**Background**

Builders of conveyors, indexing tables and handling machines need a compact servo geared motor that bolts straight to the driven machine. It is sold as one unit: motor, gearing, holding brake and position sensor, with connectors for ready-made cables. It starts, stops and reverses all day, and it must hold its load when power is lost.

**Goals**

- Short torque peaks of 200 N m at the output; at least 50 N m continuously.
- Output speed of 200 rpm or more, endless in both directions.
- Rated motor power of 1,570 W, to suit the customers' 400 V servo inverters.
- Hold at least 150 N m at the output with the power off.
- Report absolute position over many turns.
- Carry 5 kN sideways at the middle of the shaft end, with a bearing life of 8,000 hours.

**Constraints**

- Machine side: 160 mm flange with a 110 j6 spigot 3.5 mm high and four 9 mm holes on a 130 mm circle. Shaft end 25 k6 x 50 mm, with an 8 x 7 x 40 mm key and an M10 centre thread.
- Cable side: one latched rectangular power socket and one 12-pin M23 signal socket. No loose cables outside.
- At most 520 mm long behind the flange face, 200 mm wide and 270 mm high, with connectors but without the mating plugs.
- At most 25 kg, so that one person can handle it.
- Mounted by the flange alone, shaft horizontal. No fan. Dust and water jets to IP65.
- 2,000 units a year.
- A middle-priced industrial product: cost matters, but not ahead of reliability.

## Design

**Getting 200 N m into 25 kg**

The inverter fixes the motor's power at 1,570 W. At 3,000 rpm, or 314 rad/s, that is 5 N m. I allow short peaks of 16.6 N m.

The rotor is 56 mm across its magnets and 60 mm long, a volume of 0.148 litres. The shear stress in the air gap is torque over twice that volume: 17 kPa continuous and 56 kPa at peak. I take the first as reasonable for a motor without a fan, and the winding temperature has to be tested.

Could the motor drive the output directly? At 56 kPa, 200 N m needs 1.8 litres of rotor. That is twelve times as much as with gears, with several times the magnets and copper, and the brake would have to hold the full 150 N m itself. For a middle-priced unit, direct drive is out.

With gears, the ratio follows from the peaks. I choose 64/21 x 49/12 = 12.44. At 97% efficiency that gives 60 N m continuous, 200 N m peak and 241 rpm.

One gear pair would need a wheel of 149 teeth to a pinion of 12. At module 1.5 that wheel is 238 mm across, wider than the whole unit may be. At module 1 it is still 159 mm, sets the output 86 mm off the motor's axis, and leaves a pinion thinner at its roots than the 12 mm shaft it should sit on. A planetary set needs two stages at this ratio, which means about ten toothed pieces. Two helical stages on parallel shafts need four. The second stage folds back up, so the output lies only 3.46 mm above the motor's axis and the unit stays slim.

The second stage sees 200 N m / 0.0391 m = 5.1 kN at the teeth. With 27 mm of face, module 1.5 and a form factor near 0.33, the pinion's root carries about 380 MPa. That calls for case-hardened 16MnCr5. The first wheel and the second pinion share a shaft and have the same hand, so their thrusts oppose: 1.86 - 0.52 = 1.34 kN is left at peak. The motor pinion sits directly on the rotor shaft, which saves the length of a coupling.

**Five kilonewtons on the shaft end**

The side load acts at 176 mm from the motor joint. The output bearings' load centres are about 63 mm apart, and the rear one is about 120 mm from the load. The front bearing therefore carries 5 x 120 / 63 = 9.5 kN. A ball bearing of the same 30 x 55 mm, rated near 14 kN, would last little more than 200 hours at full speed. I use taper rollers: a 33006 in front, a 30204 behind, and two 30202 on the countershaft. Each pair is shimmed in 0.05 mm steps to between 0 and 0.05 mm of end play.

Taper bearings push their seats apart. A 13 mm wall across the gear housing carries both rear cups, and takes the rearward thrust of both shafts. The housing, output flange and front shield are sand-cast iron. Iron expands nearly as steel does and keeps the seats true, and 2,000 a year hardly repays a die for a housing this large. The output shaft is 42CrMo4.

The wheels are 70 and 80 mm across and can't pass the bearing bores. They go in through the top, under a die-cast cover, and the shafts slide through them from the front.

**A motor that cools without a fan**

The motor housing is a finned aluminium extrusion, sawn and bored, with the four tie-screw holes already in its section. The stator is shrunk in with at least 0.065 mm of interference. Aluminium outgrows steel by about 0.00115 mm per degree on this 100 mm bore, so the loosest fit is gone after 57 degrees of warming. A 5 mm pin keys the stack, and pegs on its moulded end caps stop it from creeping forward.

Nine coils face six poles, which gives a cogging period of 20 degrees. The rotor's three magnet modules are turned 6.5 degrees from one to the next, close to a third of that.

**Holding and sensing at the low-torque end**

A brake on the output would need 150 / (2 x 0.35 x 0.036) = 5,950 N of spring force at this disc size. On the rotor, six springs of 100 N give 600 x 0.35 x 0.036 x 2 = 15.1 N m, which is 188 N m at the output. A 24 V coil pulls the armature back 0.4 mm. The magnet body is cast steel because it carries the flux.

The bought multi-turn encoder sits on a cone at the rotor's rear end. A thin sprung arm keeps it from turning and still lets it follow the shaft along the axis.

The smaller castings (gear cover, rear shield, brake ring, encoder housing, rear cover and elbow) are die-cast A380. They have thin walls and many details that would otherwise be milled.

Power, earth and brake leads run through an elbow on the motor's flat top. The phase and brake leads end in a plug there, so the elbow arrives wired. Brake and winding-sensor leads run in a raised channel above the brake disc. A keyed plug parts them when the brake is unscrewed, and the dowels engage before the plug does.

**Pressing without passing the balls**

The brake hub needs an estimated 9 kN or more to press on. The front ball bearing should take only about 2.4 kN along its axis. So I build the motor up on its shaft. The tail stands on the anvil for front bearing, flinger and pinion; the nose stands on it for the hub, with the frame hanging free.

In the gear unit the warmed first wheel goes in, then the countershaft, clip, shims and cap, then the output wheel and shaft in the same way. The flange closes the front. The motor is turned as it enters, so that the teeth engage, and then the cover goes on and the oil goes in. The 0.4 litres stand 6 mm below the motor's axis. For service, the encoder lies behind the four screws of the rear cover. Once it and its housing are off, four more screws release the brake.

**Against the brief**

- Peak torque: not yet shown. I get 16.6 x 12.44 x 0.97 = 200.3 N m; with 16.5 N m from the motor it would fall 1 N m short. The 97% is assumed, so the inverter's current limit goes where 200 N m is measured at the output. Winding and magnets have to be tested at that current, and the pinion's tooth fatigue worked out.
- Continuous torque: 60 N m by calculation; heating to be tested.
- Speed: met, 241 rpm against 200, endless both ways. Motor power: 1,570 W by calculation; it rests on the same heating test.
- Holding: 188 N m by calculation; the friction is to be tested.
- Absolute position: met by the encoder, at the motor.
- Side load and life: open. I estimate about 10,000 hours at full speed for the front output bearing. With up to 0.7 kN from the teeth at 60 N m it carries 10.2 kN, and 8,000 hours (116 million turns) then need a rating of 10.2 x 116^0.3 = 42 kN. The chosen make's rating and the shaft's fatigue have to be checked before the test.
- Flange: met, 160 mm with four 9 mm holes on 130 mm. I allow the turning of the spigot 0.009 mm below 110, all that j6 gives; 0.010 mm would be easier on the lathe but miss j6 by 0.001 mm. The tighter limit may mean gauging more often. Shaft end: met, 25.002 to 25.015 mm (k6) x 50 mm. Sockets: met, one of each kind. A customer's hub needs a chamfer of at least 0.6 mm to clear the fillet at the shaft's shoulder.
- Size: met. It is 471 of 520 mm behind the flange face, about 180 of 200 mm wide with the plug lever swung out, and 241 of 270 mm high with it raised.
- Mass: met by estimate, 22 kg plus 0.4 litres of oil against 25 kg.
- Mounting: by the flange alone, as drawn; its six M6 screws still need a sum for torque, side load and weight.
- IP65: every joint has a gasket, O-ring or sealant; to be tested.
- Cost at 2,000 a year: not costed; I need quotes before release.

Three weak spots stay open. The gear flanks are hobbed to size and hardened but not ground, so the unit will run louder than one with ground gears. Each mesh has 0.12 mm of play, about 14 arc minutes at the output, and an encoder on the motor can't see it. The buyer has yet to say how much noise and play are allowed; less of either means ground gears. The wall between the two front bearing bores is only 3.7 mm thick, and about 1 mm at its chamfered front edge, so the housing is left solid around the lower bore to back it; whether that is enough under the full side load has to be calculated before release, then tested. If it isn't, the bores must move apart.

design.py (build123d, millimetres) builds the pieces and their assembly, and ends with product, the parts list, where each made piece names the folder of its shop programs. Its other words: bodies: what moves as one, the first standing still; joins: how the copies of a body hold; joints: a tree, each at 0 in the pose drawn; holds_by: the pair that keeps a setting, or hand, or load; stops: copies that meet at the end of a range; couples: gears, screws, belts and cables; springs: their two ends; cables: drawn only; order: each copy with the way it comes from, and how far; show: about six seconds of the product at work; stands: false if it is held, hung or bolted down; mounted: what a wall, door or bench holds; carries: the load of its use; yearly: how many are made in a year; spec: the ratings, loads, sizes and flows of such a product; drives: what moves each axis; tools: tool points with their payload; fills: oil, gas, sand, potting or vacuum in a vessel, not drawn; tolerances: datums, sizes and fits that matter, by piece. Part 1 of 3:

FILE: design.py
"""Inline helical servo gearmotor with brake, absolute encoder and output flange."""
from functools import cache
from math import acos, atan, cos, degrees, pi, radians, sin, tan

from build123d import *


# Pieces on the main axis are drawn with Z along it, X across and Y up; their Z is the station from the adapter face.
AXIS_HEIGHT = 89
DRAFT = 1  # degrees, outside of castings
CORE_DRAFT = 2  # degrees, inside of die castings
SAND_STOCK, DIE_STOCK = 2, 0.5  # machining stock
CAST_RADIUS, DIE_RADIUS = 3, 1  # inside corners
GASKET = 0.5
LEAD_IN = 0.5
TIGHT, CONE_FIT, BALL_FIT, SEAL_FIT = 0.02, 0.015, 0.01, 0.2  # interference of wheels, keys and dowels, of taper cones (m6), ball bearings (m5) and rubber cases
DIAGONALS = (45, 135, 225, 315)
PITCH = {3: 0.5, 4: 0.7, 5: 0.8, 6: 1, 10: 1.5}  # ISO coarse threads
CLEAR = {3: 3.4, 4: 4.5, 5: 5.5, 6: 6.6}
KEYS = {3: (3, 1.8, 1.4), 5: (5, 3, 2.3), 8: (7, 4, 3.3)}  # DIN 6885, by width: height, depth in shaft, depth in hub
SHAFT_CLIPS = {12: (11.5, 1, 1.1, 1.8), 15: (14.3, 1, 1.1, 2.2), 17: (16.2, 1, 1.1, 2.3)}  # DIN 471: groove, thickness, groove width, rim
BORE_CLIPS = {35: (37, 1.5, 1.6, 3.4), 40: (42.5, 1.75, 1.85, 3.9)}  # DIN 472, likewise
E_CLIP_GROOVE, E_CLIP_THICKNESS, E_CLIP_GROOVE_WIDTH, E_CLIP_D, E_CLIP_MOUTH = 12, 1.3, 1.35, 23, 10.24  # DIN 6799
BALL_BEARINGS = {"6202": (15, 35, 11, 21.4), "6203": (17, 40, 12, 24.4)}  # bore, outside, width, inner ring
TAPER_BEARINGS = {"30202": (15, 35, 11.75, 11, 10), "30204": (20, 47, 15.25, 14, 12), "33006": (30, 55, 20, 20, 16)}  # bore, outside, width, cone, cup


def polar(radius, angle, centre=(0, 0)):
    return centre[0] + radius * cos(radians(angle)), centre[1] + radius * sin(radians(angle))


def corners(x, y):
    return [(x, y), (-x, y), (-x, -y), (x, -y)]


# Gearing: two helical stages, 64/21 x 49/12 = 12.44
HELIX, PRESSURE_ANGLE, BACKLASH = 20, 20, 0.06
MOTOR_PINION = dict(module=1, teeth=21, helix=-HELIX, shift=0.2)
FIRST_WHEEL = dict(module=1, teeth=64, helix=HELIX, shift=-0.2)
COUNTER_PINION = dict(module=1.5, teeth=12, helix=HELIX, shift=0.3)
OUTPUT_WHEEL = dict(module=1.5, teeth=49, helix=-HELIX, shift=-0.3)
HUB_TEETH = dict(module=2, teeth=17, helix=0, shift=0)


def pitch_radius(gear):
    return gear["module"] * gear["teeth"] / 2 / cos(radians(gear["helix"]))


def tip_radius(gear):
    return pitch_radius(gear) + gear["module"] * (1 + gear["shift"])


def twist(gear, length):
    return degrees(length * tan(radians(gear["helix"])) / pitch_radius(gear))


FIRST_RATIO = FIRST_WHEEL["teeth"] / MOTOR_PINION["teeth"]
SECOND_RATIO = OUTPUT_WHEEL["teeth"] / COUNTER_PINION["teeth"]
COUNTER_AXIS = (0, -round(pitch_radius(MOTOR_PINION) + pitch_radius(FIRST_WHEEL), 2))
OUTPUT_AXIS = (0, round(COUNTER_AXIS[1] + pitch_radius(COUNTER_PINION) + pitch_radius(OUTPUT_WHEEL), 2))

# Gear housing
ADAPTER_D, ADAPTER_SPIGOT, ADAPTER_CIRCLE, ADAPTER_RECESS = 120, 80, 100, 3.5  # 120 motor adapter
ADAPTER_SCREWS = [polar(ADAPTER_CIRCLE / 2, a) for a in (90, 180, 270, 0)]
BOX_REAR, BOX_PARTING, BOX_STEP, BOX_FRONT, NECK_FACE = 11, 59.5, 64.5, 103, 137
WIDE_HALF, WIDE_R, NARROW_HALF, NARROW_R, BOX_CORNER = 70, 89, 62.5, 80, 10
BOX_TOP, RIM_FOOT, RIM_REAR, RIM_FRONT = 46, 34, 9, 106
CAST_TOP = BOX_TOP + SAND_STOCK + 0.6
BOX_WALL = 6.5
ROOM_REAR, OPENING_REAR, OPENING_FRONT, OPENING_HALF, OPENING_CORNER = 17.5, 22.5, 92.5, 54, 6
BAY_FROM, BAY_TO = -6, 46  # across: the opening runs back to the rear wall here, and lets straight tools in behind the first wheel
SEAM_WIDTH, SEAM_HEIGHT, SEAM_FOOT = 2.4, 0.5, -47  # fettled parting seam on both sides
WEB_REAR, HUB_REAR, HUB_FRONT, WEB_TOP = 46, 42, 59, 38  # inner bearing wall, flush with its hubs in front: it takes the thrust of both shafts
INPUT_HOLE, OUTPUT_CORE, COUNTER_CORE, OIL_WINDOW, OIL_WINDOWS = 56, 36, 26, 28, [(-40, -42), (40, -42)]
SIDE_FLUTES, SIDE_FLUTE_R, SIDE_FLUTE_DEPTH = [-5 - 11.5 * k for k in range(4)], 7, 2
NECK_R, NECK_BOSS_R, NECK_CIRCLE, COUNTER_BOSS_R = 35, 7, 75, 24
KEEL_R = 26  # the neck is solid from its lower bosses round the countershaft's bore, and backs the wall between the two bores
NECK_ANGLES = (22.5, 67.5, 112.5, 157.5, 202.5, 337.5)
NECK_SCREWS = [polar(NECK_CIRCLE / 2, a, OUTPUT_AXIS) for a in NECK_ANGLES]
COVER_SCREWS = [(16, 62), (57.5, 62), (99, 55), (99, 0), (99, -55), (57.5, -62), (16, -62), (16, -15)]  # station, across
PLUG_D, PLUG_PITCH, PLUG_LENGTH = 10, 1, 8  # DIN 906 M10 x 1
PLUG_STATION, BREATHER_UP, LEVEL_UP, DRAIN_ANGLE, FILL_AT = 32, 32, -6, 295, (80, 14)
OIL_LITRES = 0.4  # up to the level plug: the oil reaches the output seal's lip and covers the lowest rollers

# Shafts and their stations
SEAT_REAR = 45  # both rear cups stop here
OUTPUT_WHEEL_AT, OUTPUT_WHEEL_WIDTH, OUTPUT_WHEEL_BORE, OUTPUT_COLLAR = 63, 27, 28, 36
OUTPUT_FILLET, OUTPUT_MOUTH = 0.6, 1  # ground into the output shaft's loaded shoulders; the chamfers of wheel and front cone clear it
OUTPUT_PASSAGE, OUTPUT_SHOULDER, COUNTER_SHOULDER = 48, 41, 29
COUNTER_TEETH_FROM, COUNTER_TEETH_TO, COUNTER_END = SEAT_REAR + TAPER_BEARINGS["30202"][2], 92.25, 20
FIRST_WHEEL_AT, FIRST_WHEEL_WIDTH, COUNTER_D = 24, 16, 15
E_CLIP_ROOM = 0.15  # between the first wheel and its clip's groove, for the scatter of cone, spacer and wheel
FIRST_WHEEL_BAND, OUTPUT_WHEEL_BAND = [-0.007, 0], [-0.013, 0]  # limits of the ground bores: both wheels stay tight under reversing torque
PULLER_THREAD = 10  # M5 in the countershaft's nose
PINION_AT, PINION_WIDTH, PINION_BORE, PINION_FILLET, PINION_MOUTH = 23, 18, 12, 1, 1.1  # the pinion's thin rim takes the next smaller key
SEAL_WIDTH, OUTPUT_SEAL_D, OUTPUT_SEAL_AT, CAP_AT = 7, 47, 141, 129
# Each pair of taper bearings is gauged under load, and its shim pack picked from 0.3 to 1.5 in steps of 0.05, for 0 to 0.05 of end play
SHIM, FLANGE_PILOT, FLANGE_SEAL_CHAMFER = 1, 4, 2.1  # the flange's pilot bears on the output pack, and its O-ring lies in the bore's chamfer
OUTPUT_SHIM_AT = NECK_FACE - FLANGE_PILOT - SHIM
OUTPUT_BEARING_AT = OUTPUT_SHIM_AT - TAPER_BEARINGS["33006"][2]
COUNTER_CLIP_AT = COUNTER_TEETH_TO + TAPER_BEARINGS["30202"][2] + SHIM
COUNTER_CLIP_GROOVE = COUNTER_CLIP_AT + BORE_CLIPS[35][1] - BORE_CLIPS[35][2]  # the circlip lies on the groove's outer wall

# Output flange 160 with spigot 110 j6, and shaft end 25 k6 x 50 with key 8 x 7 x 40 and centre hole M10
FLANGE_D, FLANGE_BACK, FLANGE_FACE, FLANGE_CIRCLE, FLANGE_HOLE = 160, 141, 151, 130, 9
FLANGE_SPIGOT, FLANGE_SPIGOT_HEIGHT, FLANGE_RECESS, FLANGE_BORE, FLANGE_TURNED = 110, 3.5, 98, 34, 99
FLANGE_HOLES = [polar(FLANGE_CIRCLE / 2, a) for a in DIAGONALS]
FLANGE_SCREWS = [polar(NECK_CIRCLE / 2, a) for a in NECK_ANGLES]
FLANGE_FLOOR, FLANGE_SCREW_SEAT, FLANGE_COUNTERBORE, FLANGE_THREAD = 149, 142.5, 11, 13  # a hub on the shaft's shoulder runs 2 clear of the floor
CAGE_ROOM_D, CAGE_ROOM_DEPTH = 45, 3  # the pilot is relieved for the front bearing's cone and cage
SHAFT_END_D, SHAFT_END_LENGTH, SHAFT_END_THREAD = 25, 50, 22
SHAFT_END_FIT, SHAFT_END_BAND = 0.015, [-0.013, 0]  # ISO 286 k6, drawn at its upper limit
FLANGE_SPIGOT_BAND = [-0.009, 0.013]  # ISO 286 j6
SHAFT_TIP = FLANGE_FACE + SHAFT_END_LENGTH
# Keys: middle station, width, length
END_KEY, OUTPUT_KEY = (FLANGE_FACE + SHAFT_END_LENGTH / 2, 8, 40), (OUTPUT_WHEEL_AT + OUTPUT_WHEEL_WIDTH / 2, 8, 25)
COUNTER_KEY, PINION_KEY = (FIRST_WHEEL_AT + FIRST_WHEEL_WIDTH / 2, 5, 14), (PINION_AT + PINION_WIDTH / 2, 3, 14)

# Gear cover, drawn with X along the axis and Z up from its joint face
COVER_REAR, COVER_RIM, COVER_CROWN, COVER_EDGE, COVER_CEILING, COVER_LAND = 9.3, 4.5, 11.5, 8.5, 5, 7
COVER_FLUTE_PITCH, COVER_FLUTE_R, COVER_FLUTE_DEPTH, COVER_POCKET_R = 17.5, 18, 1.8, 8
COVER_BRIDGES = [(48, 44), (48, -44)]

# Motor frame 118
FRAME_R, FRAME_HALF, FRAME_CHAMFER = 59, 53, 10.5
FRAME_FRONT, FRAME_REAR, FRAME_BORE, FRAME_RAW_BORE = -42.5, -168, 100, 98
PAD_HALF, PAD_TOP = 29, 58
FINE_GROOVES, FINE_GROOVE, FINE_ROOT = [40.5 - 4 * k for k in range(5)], 1.8, 50
COARSE_GROOVES, COARSE_GROOVE, COARSE_ROOT_R = [3.75 + 7.5 * k for k in range(3)], 3.4, 55
TIE_SCREWS = [polar(58, a) for a in DIAGONALS]
SPIGOT_LENGTH, SPIGOT_D, ORING_GROOVE, ORING_WIDTH, ORING_CORD = 6, FRAME_BORE - 0.04, 97.6, 2, 1.5

# Front shield
PLATE_FRONT, SHIELD_NECK, SHIELD_NECK_CORNER, SHIELD_FLANGE_BACK = -29.5, 74, 5, -7.5
SHIELD_SPIGOT_END, SHIELD_BOSS_D, SHIELD_BOSS_END, MOTOR_SEAL_D, SHIELD_LIP_D = 2.5, 47, 11.5, 35, 33.5
FRONT_BEARING_AT = -10
FRONT_BEARING_END = FRONT_BEARING_AT + BALL_BEARINGS["6203"][2]
EYE_THICKNESS, EYE_RISE, EYE_D, EYE_HOLE, EYE_FOOT = 2.5, 18, 19, 12, 16

# Stator and rotor: 9 teeth, 6 poles
LAMINATION, STACK_REAR, STACK_LENGTH = 0.5, -122, 60
STACK_FRONT, LAMINATIONS = STACK_REAR + STACK_LENGTH, round(STACK_LENGTH / LAMINATION)
SHRINK_FIT, STATOR_FIT, SOCKET_FIT = 0.04, 0.1, 0.08  # the last for plastic sockets in reamed holes
ROTOR_FIT, ROTOR_BORE_BAND, STATOR_BAND = 0.09, [0, 0.06], [0, 0.1]  # the rotor stack drives by its fit alone; with these limits of the punched sizes both stacks are always tight
STATOR_PIN_D, STATOR_PIN_LENGTH, STATOR_PIN_AT, STATOR_NOTCH_R = 5, 10, -113.5, 47.5  # the aluminium housing eases its fit as it warms; a pin under the elbow's foot keys the stack
SLOTS, STATOR_BORE, TOOTH_WIDTH, TOOTH_SHOE, SLOT_OPENING, YOKE_R = 9, 58, 11, 31.5, 3, 44
SHOE_TIP = STATOR_BORE / 2 + 1.5
LINER, WEDGE_HALF = 0.4, 4  # the liners run through the end caps: 3 of creepage from wire to iron
END_CAP, END_CAP_BORE, END_CAP_D, END_CAP_WALL, END_CAP_DRAFT = 3, 58.6, 96, 2, 1
STOP_PEGS, STOP_PEG_D, STOP_PEG_GAP = [polar(46.2, 60 + 120 * k) for k in range(3)], 3, 0.3  # they keep the stack from creeping toward the front shield
COIL_THICK, WINDING_LENGTH = 7.3, STACK_LENGTH + 2 * END_CAP
COIL_ROWS = [(32, 4.4), (40, COIL_THICK), (41.4, COIL_THICK), (43, 1.2)]  # along the tooth, build: 48% copper, and a lane of 2.5 for the needle
COIL_HEAD = END_CAP + COIL_THICK
POLES, MODULES, MODULE_SKEW, ROTOR_D, ROTOR_BORE = 6, 3, 6.5, 50, 22
MAGNET_THICKNESS, MAGNET_ARC, SLEEVE, ROTOR_HOLES = 3, 50, 0.4, [polar(18, 30 + 120 * k) for k in range(3)]
MODULE_LENGTH = STACK_LENGTH / MODULES
LAMINATION_BORE = round(ROTOR_BORE + SHRINK_FIT - ROTOR_FIT, 2)
ROTOR_COLLAR_D, ROTOR_COLLAR, ROTOR_RING_D, ROTOR_RING = 28, 6, 46, 6
BUS_RING_BORE, BUS_RING_D, BUS_RING_HEIGHT = 68, 86, 5

# Rear shield, brake ring and magnet body share one outline with four lugs and a cable box
COLLAR_R, LUG_R, LUG_WIDTH, BOX_HALF, BOX_HEIGHT, BOX_BEVEL = 63, 74.3, 19, 31, 65, (9.5, 1.7)
SHIELD_PARTING, LUG_STEP, LUG_STEP_R, LUG_SLOT, LUG_SLOT_R, SHIELD_REAR = -177, -181.5, 67.5, 6.5, 68, -191
TONGUE_TIP, TONGUE_R, POLE_FACE, CABLE_BOX_END = -184.5, 70.8, -209, -172
DIE_WALL, CORED_HOLE = 4, 4.8
REAR_BEARING_AT, WAVE_WASHER, SHIELD_LIP_HOLE, SHIELD_HUB_END = -186, 0.8, 29, -174
REAR_BEARING_END = REAR_BEARING_AT + BALL_BEARINGS["6202"][2]
TIE_SEAT, TIE_SPOT = FRAME_REAR - 3.5, 9.5
BRAKE_SCREWS = corners(*polar(56, 59))
BRAKE_DOWELS, DOWEL_D, DOWEL_LENGTH = [polar(56, 170), polar(56, 350)], 4, 30
PLATE_SCREWS = [polar(25, 30 + 120 * k) for k in range(3)]
CABLE_UP, SHIELD_CABLE_HOLE, MAGNET_CABLE_HOLE = 45, 12, 7
BRAKE_PLUG_UP, BRAKE_PLUG_D, BRAKE_PLUG_SEAT, BRAKE_PLUG_REACH, BRAKE_SOCKET_LENGTH = 48, 8, 4, 3.5, 9  # the brake plugs in once it is on its dowels
BRAKE_PLUG_FOOT, SOCKET_LUG_REACH, SOCKET_LUG_DEPTH = 14, 9, 2.5  # an oblong foot clocks the plug; a lug under the counter plate clocks and stops the socket

# Brake
MAGNET_R, MAGNET_FLANGE, MAGNET_REAR, MAGNET_BOX_END, MAGNET_BOX_HALF = 50, -214, -248, -225, 24
STUDS, EAR_R, EAR_END, STUD_LENGTH, STUD_GUIDE = [polar(56, 45), polar(56, 225)], 6.5, -236, 45, 5.3
STUD_SEAL_BORE = 7.4
CABLE_RIB_R, CABLE_RIB_UP, RAMP_WIDTH = 8.5, 45.5, 11
# Plate, carrier and armature are ground, and the linings after bonding, to 7 +-0.03 over the disc: the gap holds 0.3 to 0.5. A lining is drawn with its glue line
COUNTER_PLATE, LINING, CARRIER, ARMATURE, AIR_GAP = 2.8, 2.1, 2.8, 7.8, 0.4
DISC_D, LINING_BORE, PLATE_D, PLATE_BORE, ARMATURE_D, MAGNET_BORE = 84, 60, 86, 41, 92, 25
DISC_FRONT = SHIELD_REAR - COUNTER_PLATE
DISC_REAR = DISC_FRONT - 2 * LINING - CARRIER
COIL_INNER_R, COIL_OUTER_R, COIL_DEPTH, LEAD_SLOT = 26, 38, 22, 5
SPRINGS = [polar(19.5, 60 * k) for k in range(6)]
SPRING_D, SPRING_WIRE, SPRING_FITTED, SPRING_FREE, SPRING_POCKET = 6.5, 1.3, 18, 22.4, 7  # 100 N each, 15 N m in all
HUB_LENGTH, HUB_TEETH_WIDTH, HUB_NECK = 13.5, 6, 24
HUB_AT = REAR_BEARING_AT - HUB_LENGTH
HUB_KEY = (HUB_AT + HUB_LENGTH / 2, 5, 12)

# Encoder housing and rear cover
FLUTES, FLUTE_R, FLUTE_DEPTH = 32, 9, 1.2
CASE_R, CASE_COLLAR, CASE_REAR, CASE_INNER_R, CASE_FLOOR, CASE_BUMP = 50, -251, -283, 44.5, -254, -254.5
CASE_SPIGOT, CASE_SPIGOT_LENGTH, CASE_HOLE = 70, 2, 62
CASE_SCREWS, ARM_SCREWS = [polar(39.5, a) for a in DIAGONALS], [(38, 0), (-38, 0)]
CASE_CABLE_UP, CASE_CABLE_HOLE = 42, 5
SIGNAL_ANGLE, SIGNAL_AT, SIGNAL_PAD, SIGNAL_PAD_WIDTH, SIGNAL_HOLE = 45, -269, 51.5, 28, 16
SIGNAL_SCREWS = corners(9.9, 9.9)  # M23 flange socket, 26 square
SIGNAL_SCREW_HOLE, SIGNAL_SEAL, SIGNAL_SEAL_DEPTH = (5.3, 4.4), 18, 1.2  # blind holes: depth, thread
REAR_GASKET = 1
LID_FACE = CASE_REAR - REAR_GASKET
LID_COLLAR, LID_END, LID_RECESS, LID_R, LID_WALL, LID_DRAFT = -288, -320, -316, 49.4, 3.5, 2
LID_SCREWS, LID_RECESS_FROM, LID_RECESS_HALF, LID_SEAT, LID_POCKET = corners(38, 11), 32, 22, -312, 8.6
ENCODER_D, ENCODER_LENGTH, ENCODER_HUB, ENCODER_FRONT = 58, 40, 20, -254.5
ENCODER_FLAT, ENCODER_FLAT_LENGTH, ENCODER_SCREW_AT, ENCODER_THREAD = 28.5, 13, 7, 7
# Torque arm: a free ring with two cranked legs to the housing and two straight ones to the encoder. It is stiff about the axis, and gives 0.5 along it with 5 N, and 0.05 across it with 25 N
ARM_THICKNESS, ARM_BEND, ARM_WIDTH, ARM_RING_D, ARM_RING_BORE = 0.4, 1.6, 10, 54, 30
ARM_CRANK, ARM_LEG_R, ARM_TIP, ARM_CORNER = 4, 29.4, 4.5, 2
ARM_AT = CASE_FLOOR + ARM_CRANK
ARM_HOLE_UP = ARM_AT - ENCODER_FRONT + ENCODER_SCREW_AT
TAIL_D, CONE_FROM, CONE_LENGTH, CONE_SCREW_SEAT = 12, -250, 16, -286  # cone 1:10
CONE_TIP_D = TAIL_D - CONE_LENGTH / 10
ROTOR_TAIL, ROTOR_NOSE = CONE_FROM - CONE_LENGTH, PINION_AT + PINION_WIDTH + 3

# Power connector, drawn with X along the axis and Z up from the elbow's foot
ELBOW_AT, ELBOW_FOOT, ELBOW_SCREW, ELBOW_LOBE_R, ELBOW_WALL = -137, 7, 21.5, 7, 3.5
ELBOW_SCREWS = corners(ELBOW_SCREW, ELBOW_SCREW)
ELBOW_WAIST, ELBOW_TOP = 23.5, 67.5
PLATE_BACK, PLATE_FACE, PLATE_SIDE, PLATE_UP, PLATE_LOBE_R = 27.5, 33.5, 52, 44.5, 5
SOCKET_SCREWS, WINDOW = corners(21.5, 21), (17, 34)
LEAD_HOLE, EARTH_AT, ELBOW_HOLE = 20, 15.5, (10.3, 9)  # blind holes: depth, thread
EARTH_SPOT, BOND_SPOT, SPOT_DEPTH = 9, 11, 0.2  # bare seats for serrated washers: the earth terminal's, and two that bond the elbow to the housing
BOND_SCREWS = ELBOW_SCREWS[2:]
LEAD_PLUG_D, LEAD_PLUG_TOP, LEAD_SOCKET_DEPTH = 15, 14, 8
SOCKET_FLANGE, SOCKET_WIDTH, SOCKET_HEIGHT, SOCKET_LENGTH, LEVER_PIVOT = 3, 30, 46, 30, 15
LABEL, RATING_PLATE, RATING_PLATE_AT, WARNING_SIDE, WARNING_AT = 0.2, (35, 50), -60.5, 22, -96


# ---------------------------------------------------------------- features
def prism(outline, start, end, draft=0, mode=Mode.ADD):
    """An outline drawn from one station to another, narrowing by the draft."""
    with BuildPart() as block:
        extrude([f if f.normal_at().Z > 0 else -f for f in outline.faces()], amount=abs(end - start), taper=draft)
        if end < start:
            mirror(about=Plane.XY, mode=Mode.REPLACE)
    add(block.part.moved(Location((0, 0, start))), mode=mode)


def turned(profile, at=(0, 0), mode=Mode.ADD):
    """A profile of (diameter, station) revolved about an axis along Z."""
    with BuildSketch(Plane(origin=(*at, 0), x_dir=(1, 0, 0), z_dir=(0, -1, 0))) as section:
        with BuildLine():
            Polyline([(d / 2, z) for d, z in profile], close=True)
        make_face()
    revolve(section.sketch, Axis((*at, 0), (0, 0, 1)), mode=mode)


def bored(profile, at=(0, 0)):
    turned([(0, profile[0][1]), *profile, (0, profile[-1][1])], at, Mode.SUBTRACT)


def blend(part, stations, radius, inside=True):
    """Rounds the inside corners, or on a core the outside ones, that lie at these stations."""
    for station in stations:
        level = part.edges().filter_by(lambda e: max(abs((e @ t).Z - station) for t in (0, 0.5, 1)) < 0.01)
        fillet(level.filter_by(lambda e: e.is_interior == inside), radius)


def round_end(part, way, radius):
    fillet(part.faces().filter_by(Plane.XY).sort_by(Axis.Z)[-1 if way > 0 else 0].outer_wire().edges(), radius)


def discs(diameter, places=((0, 0),)):
    with BuildSketch() as outline:
        with Locations(*places):
            Circle(diameter / 2)
    return outline.sketch


def rounded(width, height, radius, at=(0, 0)):
    with BuildSketch() as outline:
        with Locations(at):
            RectangleRounded(width, height, radius)
    return outline.sketch


def drill_depth(size, thread):
    return thread + 3 * PITCH[size]


def drill_point(diameter):
    return diameter / 2 / tan(radians(70))


def holes(places, diameter, depth, thread=None, pointed=False):
    """Holes against the Z of each place. With a thread of that length, diameter is its size and the tap drill runs on."""
    core = diameter - PITCH[diameter] if thread else diameter
    steps = [(diameter, -thread), (core, -thread)] if thread else []
    with BuildPart() as tool:
        turned([(0, 0), (diameter, 0), *steps, (core, -depth), (0, -depth - (drill_point(core) if thread or pointed else 0))])
    add([tool.part.moved(place) for place in places], mode=Mode.SUBTRACT)


def tapped(places, size, thread):
    holes(places, size, drill_depth(size, thread), thread)


def on_face(points, station, way=1):
    """Places on a face across the axis that looks forward (1) or back (-1)."""
    return [Location((x, y, station), (0 if way > 0 else 180, 0, 0)) for x, y in points]


def keyseat(key, shaft):
    station, width, length = key
    with BuildSketch(Plane(origin=(shaft / 2 - KEYS[width][1], 0, station), x_dir=(0, 0, 1), z_dir=(1, 0, 0))) as seat:
        SlotOverall(length, width - TIGHT)
    extrude(seat.sketch, amount=width, mode=Mode.SUBTRACT)


def keyway(width, bore, length):
    with BuildSketch() as way:
        Rectangle(bore / 2 + KEYS[width][2], width, align=(Align.MIN, Align.CENTER))
    prism(way.sketch, 0, length, mode=Mode.SUBTRACT)


def tooth_outline(gear, backlash=BACKLASH, addendum=1.0, dedendum=1.25):
    """Involute teeth in the transverse plane, each flank an arc; the first tooth points along X."""
    m, count, r = gear["module"], gear["teeth"], pitch_radius(gear)
    angle = atan(tan(radians(PRESSURE_ANGLE)) / cos(radians(gear["helix"])))
    base, tip, root = r * cos(angle), r + m * (addendum + gear["shift"]), r - m * (dedendum - gear["shift"])

    def half(radius):
        roll = acos(min(base / radius, 1))
        return degrees((pi / 2 + 2 * gear["shift"] * tan(radians(PRESSURE_ANGLE))) / count - backlash / 2 / r + tan(angle) - angle - tan(roll) + roll)

    foot = max(base, root)
    flank = [foot, foot + 0.45 * (tip - foot), tip]
    with BuildSketch() as outline:
        with BuildLine():
            for k in range(count):
                a, step = 360 * k / count, 360 / count
                ThreePointArc([polar(q, a - half(q)) for q in flank])
                ThreePointArc(polar(tip, a - half(tip)), polar(tip, a), polar(tip, a + half(tip)))
                ThreePointArc([polar(q, a + half(q)) for q in flank[::-1]])
                gap = [a + half(foot), a + step / 2, a + step - half(foot)]
                if foot > root:
                    Line(polar(foot, gap[0]), polar(root, gap[0]))
                    Line(polar(root, gap[2]), polar(foot, gap[2]))
                ThreePointArc([polar(root, q) for q in gap])
        make_face()
    return outline.sketch


def helical(gear, start, width):
    section = tooth_outline(gear).face().moved(Location((0, 0, start)))
    add(Solid.extrude_linear_with_rotation(section, (0, 0, start), (0, 0, width), twist(gear, width)))


def chamfered_bore(diameter, length, mouth=LEAD_IN, front_mouth=LEAD_IN):
    return [(diameter + 2 * mouth, 0), (diameter, mouth), (diameter, length - front_mouth), (diameter + 2 * front_mouth, length)]


def groove(diameter, root, start, width):
    """Profile points of a groove, in the order of rising stations."""
    return [(diameter, start), (root, start), (root, start + width), (diameter, start + width)]


def ring(bore, outside, length):
    with BuildPart() as part:
        with BuildSketch():
            Circle(outside / 2)
            Circle(bore / 2, mode=Mode.SUBTRACT)
        extrude(amount=length)
    return part.part


# ---------------------------------------------------------------- gear unit
def box_outline(half, radius):
    with BuildSketch() as outline:
        Circle(radius)
        with Locations((0, CAST_TOP)):
            Rectangle(2 * half, 2 * radius, align=(Align.CENTER, Align.MAX), mode=Mode.INTERSECT)
        fillet(outline.vertices().filter_by(lambda v: v.Y < -40), BOX_CORNER)
    return outline.sketch


def keel_corners(boss_r):
    """Where a tangent from the neck's lower boss to the keel touches both, and the boss's middle."""
    boss = Vector(NECK_SCREWS[-1])
    span = boss - Vector(COUNTER_AXIS)
    angle = degrees(atan(span.Y / span.X) - acos((KEEL_R - boss_r) / span.length))
    return [polar(KEEL_R, angle, COUNTER_AXIS), polar(boss_r, angle, NECK_SCREWS[-1]), NECK_SCREWS[-1]]


def neck_outline(centre, grow=0, with_keel=False):
    with BuildSketch() as outline:
        with Locations(Location((*centre, 0), (0, 0, NECK_ANGLES[0]))):
            Circle(NECK_R + grow)
        with Locations([polar(NECK_CIRCLE / 2, a, centre) for a in NECK_ANGLES]):
            Circle(NECK_BOSS_R + grow)
        if with_keel:
            with Locations(Location((*COUNTER_AXIS, 0), (0, 0, 90))):
                Circle(KEEL_R)
            side = keel_corners(NECK_BOSS_R + grow)
            Polygon(*side, *[(-x, y) for x, y in side[::-1]], align=None)
        fillet(outline.vertices().filter_by(lambda v: abs((Vector(v) - Vector(centre)).length - NECK_R - grow) < 0.01), 3)
    return outline.sketch


def slope(length, draft=DRAFT):
    return abs(length) * tan(radians(draft))


@cache
def gear_housing_outside():
    """The casting without its core; the mould parts across the axis."""
    with BuildPart() as part:
        prism(box_outline(WIDE_HALF, WIDE_R), BOX_PARTING, BOX_REAR, DRAFT)
        prism(box_outline(WIDE_HALF, WIDE_R), BOX_PARTING, BOX_STEP, DRAFT)
        ends = part.faces().filter_by(Plane.XY).sort_by(Axis.Z)
        fillet([e for f in (ends[0], ends[-1]) for e in f.edges() if e.center().Y < BOX_TOP], 3)
        prism(box_outline(NARROW_HALF, NARROW_R), BOX_PARTING, BOX_FRONT, DRAFT)
        prism(discs(ADAPTER_D + 0.4), BOX_REAR + 1, -SAND_STOCK, DRAFT)
        prism(neck_outline(OUTPUT_AXIS, 0.3, True), BOX_FRONT - 1, NECK_FACE + SAND_STOCK, DRAFT)
        blend(part, [BOX_REAR, BOX_STEP, BOX_FRONT], 2)
        flutes = [(side * (NARROW_HALF + SIDE_FLUTE_R - SIDE_FLUTE_DEPTH), up) for side in (1, -1) for up in SIDE_FLUTES]
        for place in flutes:
            prism(discs(2 * (SIDE_FLUTE_R + slope(BOX_FRONT - BOX_PARTING)), [place]), BOX_FRONT, BOX_STEP + 2, DRAFT, Mode.SUBTRACT)
        for half, start, end in ((WIDE_HALF - 0.5, BOX_PARTING, COVER_REAR), (NARROW_HALF + 0.5, BOX_PARTING, RIM_FRONT)):
            prism(rounded(2 * half, CAST_TOP - 0.2 - RIM_FOOT, 1, (0, (CAST_TOP - 0.2 + RIM_FOOT) / 2)), start, end, DRAFT)
        for way in (1, -1):
            prism(rounded(2 * (WIDE_HALF + SEAM_HEIGHT), BOX_TOP - 1 - SEAM_FOOT, 0.4, (0, (BOX_TOP - 1 + SEAM_FOOT) / 2)), BOX_PARTING, BOX_PARTING + way * SEAM_WIDTH / 2, 10)
    return part.part


def room_outline(half, radius):
    with BuildSketch() as outline:
        side = [(half, -radius), (half, 12), (OPENING_HALF, 24)]
        Polygon(*side, *[(-x, y) for x, y in side[::-1]], align=None)
        Circle(radius, mode=Mode.INTERSECT)
        fillet(outline.vertices().filter_by(lambda v: v.Y > 1 - radius), 5)
    return outline.sketch


def opening_outline(inset=0):
    """The opening under the cover, with X along the axis."""
    with BuildSketch() as outline:
        with Locations(((OPENING_REAR + OPENING_FRONT) / 2, 0)):
            RectangleRounded(OPENING_FRONT - OPENING_REAR, 2 * (OPENING_HALF - inset), OPENING_CORNER)
        with Locations((OPENING_REAR, (BAY_FROM + BAY_TO) / 2)):
            RectangleRounded(2 * (OPENING_REAR - ROOM_REAR), BAY_TO - BAY_FROM, CAST_RADIUS)
        fillet(outline.vertices().filter_by(lambda v: abs(v.X - OPENING_REAR) < 0.01 and BAY_FROM - 0.01 < v.Y < BAY_TO + 0.01), 1)
    return outline.sketch


@cache
def gear_housing_room():
    """Oil room with the bearing wall across it, and the cored openings."""
    with BuildPart() as wall:
        prism(rounded(2 * WIDE_R, 2 * WIDE_R, 1, (0, WEB_TOP - WIDE_R)), WEB_REAR, HUB_FRONT)
        prism(discs(TAPER_BEARINGS["30204"][1] + 15, [OUTPUT_AXIS]), HUB_REAR, HUB_FRONT)
        prism(discs(2 * COUNTER_BOSS_R, [COUNTER_AXIS]), HUB_REAR, HUB_FRONT)
    with BuildPart() as room:
        prism(room_outline(WIDE_HALF - BOX_WALL, WIDE_R - BOX_WALL), ROOM_REAR, BOX_STEP - BOX_WALL)
        round_end(room, 1, CAST_RADIUS)
        round_end(room, -1, CAST_RADIUS)
        prism(room_outline(OPENING_HALF + 0.5, NARROW_R - BOX_WALL), WEB_REAR, OPENING_FRONT)
        round_end(room, 1, CAST_RADIUS)
        with BuildSketch(Plane.ZX.offset(20)):
            add(opening_outline(0.5))
        extrude(amount=CAST_TOP + 1 - 20)
        add(wall.part, mode=Mode.SUBTRACT)
        blend(room, [WEB_REAR], 2, inside=False)
        blend(room, [HUB_FRONT], CAST_RADIUS, inside=False)
        prism(discs(OIL_WINDOW, OIL_WINDOWS), WEB_REAR, HUB_FRONT + CAST_RADIUS)
        prism(discs(INPUT_HOLE), -SAND_STOCK, OPENING_REAR + 1)
        prism(discs(OUTPUT_CORE - 2, [OUTPUT_AXIS]), HUB_REAR - 1, NECK_FACE + SAND_STOCK)
        prism(discs(COUNTER_CORE, [COUNTER_AXIS]), HUB_REAR - 1, NECK_FACE + SAND_STOCK)
    return room.part


def plug_places():
    """Breather, level plug, filler plug and drain plug: each looks out of its wall."""
    side = WIDE_HALF - slope(BOX_PARTING - PLUG_STATION)
    return [Location((side, BREATHER_UP, PLUG_STATION), (0, 90, 0)), Location((side, LEVEL_UP, PLUG_STATION), (0, 90, 0)),
            Location((NARROW_HALF, FILL_AT[1], FILL_AT[0]), (0, 90, 0)), Rotation(0, 0, DRAIN_ANGLE) * Location((WIDE_R, 0, PLUG_STATION), (0, 90, 0))]


PLUG_HOLE_DEPTHS = (18, 10, 10, 10)


def clip_groove(bore, start):
    return groove(bore, BORE_CLIPS[bore][0], start, BORE_CLIPS[bore][2])


def make_gear_housing():
    front, rear, counter = (TAPER_BEARINGS[n][1] for n in ("33006", "30204", "30202"))
    with BuildPart() as part:
        add(gear_housing_outside())
        add(gear_housing_room(), mode=Mode.SUBTRACT)
        split(bisect_by=Plane.XY, keep=Keep.TOP)
        split(bisect_by=Plane.XY.offset(NECK_FACE), keep=Keep.BOTTOM)
        with Locations((0, BOX_TOP, RIM_REAR)):
            Box(2 * WIDE_R, 20, NECK_FACE, align=(Align.CENTER, Align.MIN, Align.MIN), mode=Mode.SUBTRACT)
        bored([(ADAPTER_SPIGOT + 2 * LEAD_IN, 0), (ADAPTER_SPIGOT, LEAD_IN), (ADAPTER_SPIGOT, ADAPTER_RECESS)])
        bored([(OUTPUT_SHOULDER, HUB_REAR - 1), (OUTPUT_SHOULDER, SEAT_REAR), (rear, SEAT_REAR), (rear, HUB_FRONT - 1), (OUTPUT_PASSAGE, HUB_FRONT - 1),
               (OUTPUT_PASSAGE, OUTPUT_BEARING_AT - 1), (front, OUTPUT_BEARING_AT - 1), (front, NECK_FACE - FLANGE_SEAL_CHAMFER), (front + 2 * FLANGE_SEAL_CHAMFER, NECK_FACE)], OUTPUT_AXIS)
        bored([(COUNTER_SHOULDER, HUB_REAR - 1), (COUNTER_SHOULDER, SEAT_REAR), (counter, SEAT_REAR), *clip_groove(counter, COUNTER_CLIP_GROOVE),
               (counter, NECK_FACE - LEAD_IN), (counter + 2 * LEAD_IN, NECK_FACE)], COUNTER_AXIS)
        tapped([Location((across, BOX_TOP, station), (-90, 0, 0)) for station, across in COVER_SCREWS], 6, 13)
        holes(on_face(ADAPTER_SCREWS, 0, -1), 6, 15, 12)
        tapped(on_face(NECK_SCREWS, NECK_FACE), 6, FLANGE_THREAD)
        for place, depth in zip(plug_places(), PLUG_HOLE_DEPTHS):
            holes([place * Location((0, 0, 1))], PLUG_D, depth + 1)
    return part.part


def cover_outline(inset=0):
    side = [(COVER_REAR + inset, WIDE_HALF - 0.7 - inset), (BOX_STEP - inset, WIDE_HALF - 0.7 - inset), (BOX_STEP + 3 - inset, NARROW_HALF - inset), (RIM_FRONT - inset, NARROW_HALF - inset)]
    with BuildSketch() as outline:
        Polygon(*[(x, -y) for x, y in side], *side[::-1], align=None)
        ends = outline.vertices().group_by(Axis.X)
        fillet([*ends[0], *ends[-1]], max(6.5 - inset, 2))
        fillet(outline.vertices().filter_by(lambda v: abs(v.X + inset - BOX_STEP - 1.5) < 2), 3)
    return outline.sketch


@cache
def gear_cover_casting():
    half = WIDE_HALF
    crown_r = (half ** 2 + (COVER_CROWN - COVER_EDGE) ** 2) / 2 / (COVER_CROWN - COVER_EDGE)
    crown = lambda across: COVER_CROWN - across ** 2 / 2 / crown_r
    with BuildPart() as top:
        with BuildSketch(Plane.YZ):
            with BuildLine():
                ThreePointArc((-half, COVER_EDGE), (0, COVER_CROWN), (half, COVER_EDGE))
                Polyline((half, COVER_EDGE), (half, 0), (-half, 0), (-half, COVER_EDGE))
            make_face()
            with Locations([(y, crown(y) - COVER_FLUTE_DEPTH + COVER_FLUTE_R) for y in ((k - 2.5) * COVER_FLUTE_PITCH for k in range(6))]):
                Circle(COVER_FLUTE_R, mode=Mode.SUBTRACT)
        extrude(amount=RIM_FRONT + 1)
        for x, y in COVER_BRIDGES:
            prism(rounded(4.5, COVER_FLUTE_PITCH - 1, 1, (x, y)), COVER_CEILING + 2, crown(y) - 0.5, 10)
    with BuildSketch() as hollow:
        add(cover_outline(COVER_LAND))
        with Locations(COVER_SCREWS):
            Circle(COVER_POCKET_R + 3, mode=Mode.SUBTRACT)
        fillet(hollow.vertices().filter_by(lambda v: any(abs((Vector(v) - Vector(s)).length - COVER_POCKET_R - 3) < 0.01 and abs(v.Y - s[1]) > 0.01 for s in COVER_SCREWS)), 2)
    with BuildPart() as part:
        prism(cover_outline(1.2), 0, COVER_CROWN + 1, 8)
        add(top.part, mode=Mode.INTERSECT)
        prism(cover_outline(), -DIE_STOCK, COVER_RIM - 1.5, CORE_DRAFT)
        for x, y in COVER_SCREWS:
            turned([(0, COVER_RIM), (2 * COVER_POCKET_R - 1.5, COVER_RIM), (2 * COVER_POCKET_R, COVER_RIM + 1), (2 * COVER_POCKET_R + 3, COVER_CROWN + 1), (0, COVER_CROWN + 1)], (x, y), Mode.SUBTRACT)
        prism(hollow.sketch, -DIE_STOCK, COVER_CEILING, 5, Mode.SUBTRACT)
        blend(part, [COVER_CEILING], DIE_RADIUS)
    return part.part


def make_gear_cover():
    with BuildPart() as part:
        add(gear_cover_casting())
        split(bisect_by=Plane.XY, keep=Keep.TOP)
        holes(on_face(COVER_SCREWS, COVER_RIM), CLEAR[6], COVER_RIM)
    return part.part


def make_cover_gasket():
    with BuildPart() as part:
        with BuildSketch():
            add(cover_outline())
            add(opening_outline(), mode=Mode.SUBTRACT)
            add(discs(CLEAR[6], COVER_SCREWS), mode=Mode.SUBTRACT)
        extrude(amount=GASKET)
    return part.part


def make_adapter_gasket():
    with BuildPart() as part:
        add(ring(ADAPTER_SPIGOT + 0.6, ADAPTER_D - 0.6, GASKET))
        holes(on_face(ADAPTER_SCREWS, GASKET), CLEAR[6], GASKET)
    return part.part


@cache
def output_flange_casting():
    s, top = SAND_STOCK, FLANGE_FACE + FLANGE_SPIGOT_HEIGHT + SAND_STOCK
    pilot = TAPER_BEARINGS["33006"][1]
    with BuildPart() as part:
        turned([(0, FLANGE_BACK), (FLANGE_TURNED, FLANGE_BACK), (FLANGE_TURNED + 8, FLANGE_BACK - s), (FLANGE_D + 2 * s - 0.6, FLANGE_BACK - s), (FLANGE_D + 2 * s, FLANGE_FACE + s),
                (FLANGE_SPIGOT + 2 * s + 0.4, FLANGE_FACE + s), (FLANGE_SPIGOT + 2 * s, top), (FLANGE_RECESS - 2 * s, top), (FLANGE_RECESS - 2 * s - 1, FLANGE_FACE + s), (0, FLANGE_FACE + s)])
        prism(neck_outline((0, 0), 1.5), FLANGE_BACK, NECK_FACE - s, 12)
        fillet(part.edges().filter_by(lambda e: abs((e @ 0.5).Z - FLANGE_BACK) < 0.01 and (e @ 0.5 - Vector(0, 0, FLANGE_BACK)).length < FLANGE_TURNED / 2 - 1), 2)
        prism(discs(pilot + 2 * s + 0.4), NECK_FACE - s, NECK_FACE - FLANGE_PILOT - s, 3)
        bored([(FLANGE_BORE - 2 * s, NECK_FACE - FLANGE_PILOT - s), (FLANGE_BORE - 2 * s - 1.4, FLANGE_FACE + s)])
        blend(part, [NECK_FACE - s, FLANGE_FACE + s], 2)
    return part.part


def flange_profile():
    """The turned outline, from the bore's rear end round the rim to its front end."""
    pilot, top = TAPER_BEARINGS["33006"][1] - 0.04, FLANGE_FACE + FLANGE_SPIGOT_HEIGHT
    back = [(pilot - 1, NECK_FACE - FLANGE_PILOT), (pilot, NECK_FACE - FLANGE_PILOT + LEAD_IN), (pilot, NECK_FACE), (FLANGE_TURNED, NECK_FACE), (FLANGE_TURNED, FLANGE_BACK),
            (FLANGE_D - 1.6, FLANGE_BACK), (FLANGE_D, FLANGE_BACK + 0.8)]
    front = [(FLANGE_D, FLANGE_FACE - 0.8), (FLANGE_D - 1.6, FLANGE_FACE), (FLANGE_SPIGOT, FLANGE_FACE), (FLANGE_SPIGOT, top - LEAD_IN), (FLANGE_SPIGOT - 1, top)]
    inside = [(FLANGE_RECESS, top), (FLANGE_RECESS, FLANGE_FLOOR), (OUTPUT_SEAL_D + 1, FLANGE_FLOOR), (OUTPUT_SEAL_D, FLANGE_FLOOR - 1), (OUTPUT_SEAL_D, OUTPUT_SEAL_AT),
              (FLANGE_BORE, OUTPUT_SEAL_AT)]
    floor = NECK_FACE - FLANGE_PILOT + CAGE_ROOM_DEPTH
    relief = [(FLANGE_BORE, floor), (CAGE_ROOM_D, floor), (CAGE_ROOM_D, NECK_FACE - FLANGE_PILOT)]
    return back, front, inside, relief


def make_output_flange():
    with BuildPart() as part:
        add(output_flange_casting())
        turned([p for side in flange_profile() for p in side], mode=Mode.INTERSECT)
        holes(on_face(FLANGE_HOLES, FLANGE_FACE), FLANGE_HOLE, FLANGE_FACE - FLANGE_BACK)
        with Locations(on_face(FLANGE_SCREWS, FLANGE_FLOOR)):
            CounterBoreHole(CLEAR[6] / 2, FLANGE_COUNTERBORE / 2, FLANGE_FLOOR - FLANGE_SCREW_SEAT)
    return part.part


def stepped(start, steps):
    """A shaft's outline from (diameter, end station) steps; each step up and both ends get a lead-in."""
    points, sizes = [], [0, *(d for d, _ in steps), 0]
    for (d, end), before, after in zip(steps, sizes, sizes[2:]):
        rear, front = min(LEAD_IN, (d - before) / 2), min(LEAD_IN, (d - after) / 2)
        points += [(d - 2 * rear, start), (d, start + rear)] if rear > 0 else [(d, start)]
        points += [(d, end - front), (d - 2 * front, end)] if front > 0 else [(d, end)]
        start = end
    return [p for p, q in zip(points, [None, *points]) if q is None or abs(p[0] - q[0]) + abs(p[1] - q[1]) > 1e-6]


def shaft(start, steps):
    turned([(0, start), *stepped(start, steps), (0, steps[-1][1])])


def shaft_groove(diameter, start):
    turned(groove(diameter + 1, SHAFT_CLIPS[diameter][0], start, SHAFT_CLIPS[diameter][2]), mode=Mode.SUBTRACT)


CENTRE_HOLE = 4  # 60 degree centres for turning and grinding


def centre_hole(station, way):
    turned([(0, station), (CENTRE_HOLE, station), (0, station - way * CENTRE_HOLE / 2 / tan(radians(30)))], mode=Mode.SUBTRACT)


OUTPUT_STEPS = [(20 + CONE_FIT, OUTPUT_WHEEL_AT), (OUTPUT_WHEEL_BORE + TIGHT, OUTPUT_WHEEL_AT + OUTPUT_WHEEL_WIDTH), (OUTPUT_COLLAR, OUTPUT_BEARING_AT), (30 + CONE_FIT, FLANGE_FACE), (SHAFT_END_D + SHAFT_END_FIT, SHAFT_TIP)]
OUTPUT_SHOULDERS = [station for _, station in OUTPUT_STEPS[1:-1]]  # at the wheel, the front cone and the shaft end


def make_output_shaft():
    with BuildPart() as part:
        shaft(SEAT_REAR, OUTPUT_STEPS)
        blend(part, OUTPUT_SHOULDERS, OUTPUT_FILLET)
        keyseat(OUTPUT_KEY, OUTPUT_WHEEL_BORE)
        keyseat(END_KEY, SHAFT_END_D)
        tapped(on_face([(0, 0)], SHAFT_TIP), 10, SHAFT_END_THREAD)
        centre_hole(SEAT_REAR, -1)
    return part.part


def wheel(gear, width, bore, key, mouth=LEAD_IN, front_mouth=LEAD_IN):
    with BuildPart() as part:
        helical(gear, 0, width)
        bored(chamfered_bore(bore, width, mouth, front_mouth))
        keyway(key[1], bore, width)
    return part.part


def make_output_wheel():
    return wheel(OUTPUT_WHEEL, OUTPUT_WHEEL_WIDTH, OUTPUT_WHEEL_BORE, OUTPUT_KEY, front_mouth=OUTPUT_MOUTH)


def make_first_wheel():
    return wheel(FIRST_WHEEL, FIRST_WHEEL_WIDTH, COUNTER_D, COUNTER_KEY)


def make_motor_pinion():
    return wheel(MOTOR_PINION, PINION_WIDTH, PINION_BORE - TIGHT, PINION_KEY, PINION_MOUTH)


COUNTER_NOSE = COUNTER_TEETH_TO + TAPER_BEARINGS["30202"][3]

COUNTER_GROOVE = FIRST_WHEEL_AT - E_CLIP_ROOM - E_CLIP_GROOVE_WIDTH


def make_countershaft():
    with BuildPart() as part:
        shaft(COUNTER_END, [(COUNTER_D + CONE_FIT, COUNTER_NOSE)])
        helical(COUNTER_PINION, COUNTER_TEETH_FROM, COUNTER_TEETH_TO - COUNTER_TEETH_FROM)
        keyseat(COUNTER_KEY, COUNTER_D)
        turned(groove(COUNTER_D + 1, E_CLIP_GROOVE, COUNTER_GROOVE, E_CLIP_GROOVE_WIDTH), mode=Mode.SUBTRACT)
        centre_hole(COUNTER_END, -1)
        tapped(on_face([(0, 0)], COUNTER_NOSE), 5, PULLER_THREAD)
    return part.part


# Turned rings: bore, outside, length
OUTPUT_SPACER = (20.1, 32, OUTPUT_WHEEL_AT - SEAT_REAR - TAPER_BEARINGS["30204"][2])
COUNTER_SPACER = (COUNTER_D + 0.1, 21, COUNTER_TEETH_FROM - TAPER_BEARINGS["30202"][3] - FIRST_WHEEL_AT - FIRST_WHEEL_WIDTH)
FLINGER, FLINGER_AT = (17 + BALL_FIT - SHRINK_FIT, 32, 3), 13.5
BALANCE_RING = (ROTOR_BORE, ROTOR_RING_D, ROTOR_RING)


def turned_ring(bore, outside, length):
    with BuildPart() as part:
        shaft(0, [(outside, length)])
        bored(chamfered_bore(bore, length))
    return part.part


def make_output_spacer():
    return turned_ring(*OUTPUT_SPACER)


def make_counter_spacer():
    return turned_ring(*COUNTER_SPACER)


def make_oil_flinger():
    return turned_ring(*FLINGER)


def make_balance_ring():
    return turned_ring(*BALANCE_RING)


# ---------------------------------------------------------------- motor
def frame_outline(blend=0):
    with BuildSketch() as outline:
        Rectangle(2 * FRAME_HALF, 2 * FRAME_HALF)
        chamfer(outline.vertices(), FRAME_CHAMFER)
        fillet(outline.vertices(), 2)
        Circle(FRAME_R)
        if blend:
            fillet(outline.vertices().filter_by(lambda v: abs(Vector(v).length - FRAME_R) < 0.01 and abs(v.Y) > 1), blend)
    return outline.sketch


@cache
def housing_section():
    """The extruded section: fins on three sides, a flat pad on top, and holes for the tie screws."""
    with BuildSketch() as section:
        add(frame_outline())
        with Locations((0, PAD_TOP)):
            Rectangle(2 * PAD_HALF, 10, align=(Align.CENTER, Align.MIN), mode=Mode.SUBTRACT)
            RectangleRounded(2 * PAD_HALF, 10, 1.5, align=(Align.CENTER, Align.MAX))
        grooves = [(g, FINE_GROOVE, FINE_ROOT) for g in FINE_GROOVES] + [(g, COARSE_GROOVE, (COARSE_ROOT_R ** 2 - g ** 2) ** 0.5) for g in COARSE_GROOVES]
        for across, width, root in grooves:
            sides = (0, 90, 180, 270) if across > PAD_HALF + 1 else (0, 180, 270)
            with Locations([Rotation(0, 0, side) * Location((root + 6, way * across)) for side in sides for way in (1, -1)]):
                SlotOverall(12, width, mode=Mode.SUBTRACT)
        Circle(FRAME_RAW_BORE / 2, mode=Mode.SUBTRACT)
        add(discs(CLEAR[5] + 0.3, TIE_SCREWS), mode=Mode.SUBTRACT)
    return section.sketch


def on_pad(points):
    """Places on the housing's flat top, from (along, across) about the connector's middle."""
    return [Location((across, PAD_TOP, ELBOW_AT + along), (-90, 0, 0)) for along, across in points]


def housing_bores():
    mouth = FRAME_BORE + 1
    return ([(mouth, FRAME_FRONT), (FRAME_BORE, FRAME_FRONT - 1.2), (FRAME_BORE, STACK_REAR)],
            [(mouth, FRAME_REAR), (FRAME_BORE, FRAME_REAR + 1.2), (FRAME_BORE, FRAME_REAR + SPIGOT_LENGTH + 2)])


def make_motor_housing():
    with BuildPart() as part:
        prism(housing_section(), FRAME_REAR, FRAME_FRONT)
        for profile in housing_bores():
            bored(profile)
        holes(on_pad([(0, 0)]), LEAD_HOLE, 14)
        holes(on_pad(ELBOW_SCREWS), 5, *ELBOW_HOLE)
        holes(on_pad([(0, EARTH_AT)]), 4, 14)
        holes(on_pad([(0, EARTH_AT)]), EARTH_SPOT, SPOT_DEPTH)
        holes(on_pad([(STATOR_PIN_AT - ELBOW_AT, 0)]), STATOR_PIN_D - TIGHT, STATOR_PIN_LENGTH)
    return part.part


SHIELD_ROOM = [(91, FRAME_FRONT - SPIGOT_LENGTH - SAND_STOCK), (89, FRAME_FRONT + 3), (84, FRAME_FRONT + 6), (62, FRAME_FRONT + 6), (56, FRAME_FRONT + 9), (54, FRONT_BEARING_AT - 8), (48, FRONT_BEARING_AT - 5)]


@cache
def front_shield_outside():
    s = SAND_STOCK
    with BuildPart() as part:
        prism(frame_outline(3), PLATE_FRONT, FRAME_FRONT - s, DRAFT)
        prism(rounded(SHIELD_NECK, SHIELD_NECK, SHIELD_NECK_CORNER), PLATE_FRONT, SHIELD_FLANGE_BACK)
        prism(discs(ADAPTER_D + 2 * s), SHIELD_FLANGE_BACK, s - GASKET, DRAFT)
        fillet([e for e in part.edges() if abs(e.center().Z - PLATE_FRONT) * abs(e.center().Z - SHIELD_FLANGE_BACK) < 1e-6 and max(abs((e @ 0.5).X), abs((e @ 0.5).Y)) < SHIELD_NECK / 2 + 0.1], 3)
        prism(discs(FRAME_BORE + 2 * s + 0.4), FRAME_FRONT - s, FRAME_FRONT - SPIGOT_LENGTH - s, 2)
        prism(discs(ADAPTER_SPIGOT + 2 * s + 0.4), s - GASKET, SHIELD_SPIGOT_END + s, 2)
        prism(discs(SHIELD_BOSS_D + 2 * s + 0.6), SHIELD_SPIGOT_END + s, SHIELD_BOSS_END + s, 2)
        blend(part, [FRAME_FRONT - s, s - GASKET, SHIELD_SPIGOT_END + s], 2)
    return part.part


@cache
def front_shield_casting():
    with BuildPart() as part:
        add(front_shield_outside())
        bored([*SHIELD_ROOM, (SHIELD_LIP_D - 3, FRONT_BEARING_AT - 5), (SHIELD_LIP_D - 3, SHIELD_BOSS_END + SAND_STOCK)])
        blend(part, [station for _, station in (SHIELD_ROOM[k] for k in (1, 2, 5, 6))], 2)
    return part.part


def motor_spigot(face, way):
    """Spigot with its lead-in, from its end to the face that it stands on."""
    end = face + way * SPIGOT_LENGTH
    return [(SPIGOT_D - 2 * LEAD_IN, end), (SPIGOT_D, end - way * LEAD_IN), (SPIGOT_D, face)]


def oring_groove(face, way):
    return face + way * (SPIGOT_LENGTH / 2 + 0.3) - ORING_WIDTH / 2


def front_shield_profiles():
    bearing = BALL_BEARINGS["6203"][1]
    spigot, seal_at = ADAPTER_SPIGOT - 0.04, SHIELD_BOSS_END - SEAL_WIDTH
    gear_side = [(SHIELD_BOSS_D - 2, SHIELD_BOSS_END), (SHIELD_BOSS_D, SHIELD_BOSS_END - 1), (SHIELD_BOSS_D, SHIELD_SPIGOT_END), (spigot - 1, SHIELD_SPIGOT_END), (spigot, SHIELD_SPIGOT_END - LEAD_IN),
                 (spigot, -GASKET), (ADAPTER_D - 1, -GASKET), (ADAPTER_D, -GASKET - LEAD_IN), (ADAPTER_D, SHIELD_FLANGE_BACK - 2)]
    bearing_bore = [(bearing + 2, FRONT_BEARING_AT - 5), (bearing, FRONT_BEARING_AT - 4), (bearing, FRONT_BEARING_END), (SHIELD_LIP_D, FRONT_BEARING_END), (SHIELD_LIP_D, seal_at + 1)]
    seal_bore = [(MOTOR_SEAL_D + 1, SHIELD_BOSS_END), (MOTOR_SEAL_D, SHIELD_BOSS_END - 1), (MOTOR_SEAL_D, seal_at)]
    return gear_side, bearing_bore, seal_bore


FRONT_CLIP_GROOVE = FRONT_BEARING_AT - BORE_CLIPS[40][2]


def make_front_shield():
    gear_side, bearing_bore, seal_bore = front_shield_profiles()
    with BuildPart() as part:
        add(front_shield_casting())
        turned([(0, FRAME_FRONT - SPIGOT_LENGTH), *motor_spigot(FRAME_FRONT, -1), (150, FRAME_FRONT), (150, gear_side[-1][1]), *gear_side[::-1], (0, SHIELD_BOSS_END)], mode=Mode.INTERSECT)
        turned(groove(FRAME_BORE + 1, ORING_GROOVE, oring_groove(FRAME_FRONT, -1), ORING_WIDTH), mode=Mode.SUBTRACT)
        bored(bearing_bore)
        bored(seal_bore)
        bored(clip_groove(40, FRONT_CLIP_GROOVE)[1:3])
        holes(on_face(ADAPTER_SCREWS, -GASKET), CLEAR[6], -GASKET - SHIELD_FLANGE_BACK + 0.5)
        holes(on_face(TIE_SCREWS, FRAME_FRONT, -1), 5, PLATE_FRONT - FRAME_FRONT + 1)
    return part.part


def make_lifting_eye():
    with BuildPart() as part:
        with BuildSketch():
            with Locations((0, EYE_RISE / 2)):
                Rectangle(EYE_FOOT, EYE_RISE)
            Circle(EYE_FOOT / 2)
            with Locations((0, EYE_RISE)):
                Circle(EYE_D / 2)
                Circle(EYE_HOLE / 2, mode=Mode.SUBTRACT)
            Circle(CLEAR[6] / 2, mode=Mode.SUBTRACT)
        extrude(amount=EYE_THICKNESS)
    return part.part


def slot_outline():
    """One winding slot, between the tooth along X and the next."""
    half, pitch = TOOTH_WIDTH / 2, 360 / SLOTS
    side = [Vector(STATOR_BORE / 2 - 2, -SLOT_OPENING / 2).rotate(Axis.Z, pitch / 2), Vector(SHOE_TIP, -SLOT_OPENING / 2).rotate(Axis.Z, pitch / 2),
            Vector(TOOTH_SHOE, half), Vector((YOKE_R ** 2 - half ** 2) ** 0.5, half)]
    other = [Vector(p.X, -p.Y).rotate(Axis.Z, pitch) for p in side]
    with BuildSketch() as outline:
        with BuildLine():
            Polyline(*other[::-1], *side)
            ThreePointArc(side[-1], polar(YOKE_R, pitch / 2), other[-1])
        make_face()
    return outline.sketch


def stator_outline(bore, outside):
    slot = slot_outline()
    with BuildSketch() as outline:
        Circle(outside / 2)
        Circle(bore / 2, mode=Mode.SUBTRACT)
        with PolarLocations(0, SLOTS):
            add(slot, mode=Mode.SUBTRACT)
    return outline.sketch


def stator_notch():
    """The keyway for the stator's pin, behind the tooth along X."""
    length = FRAME_BORE / 2 + 0.6 - STATOR_NOTCH_R
    return rounded(length, STATOR_PIN_D + 0.05, 0.4, (STATOR_NOTCH_R + length / 2, 0))


def make_stator_lamination():
    with BuildPart() as part:
        with BuildSketch():
            add(stator_outline(STATOR_BORE, FRAME_BORE + STATOR_FIT))
            add(stator_notch(), mode=Mode.SUBTRACT)
        extrude(amount=LAMINATION)
    return part.part
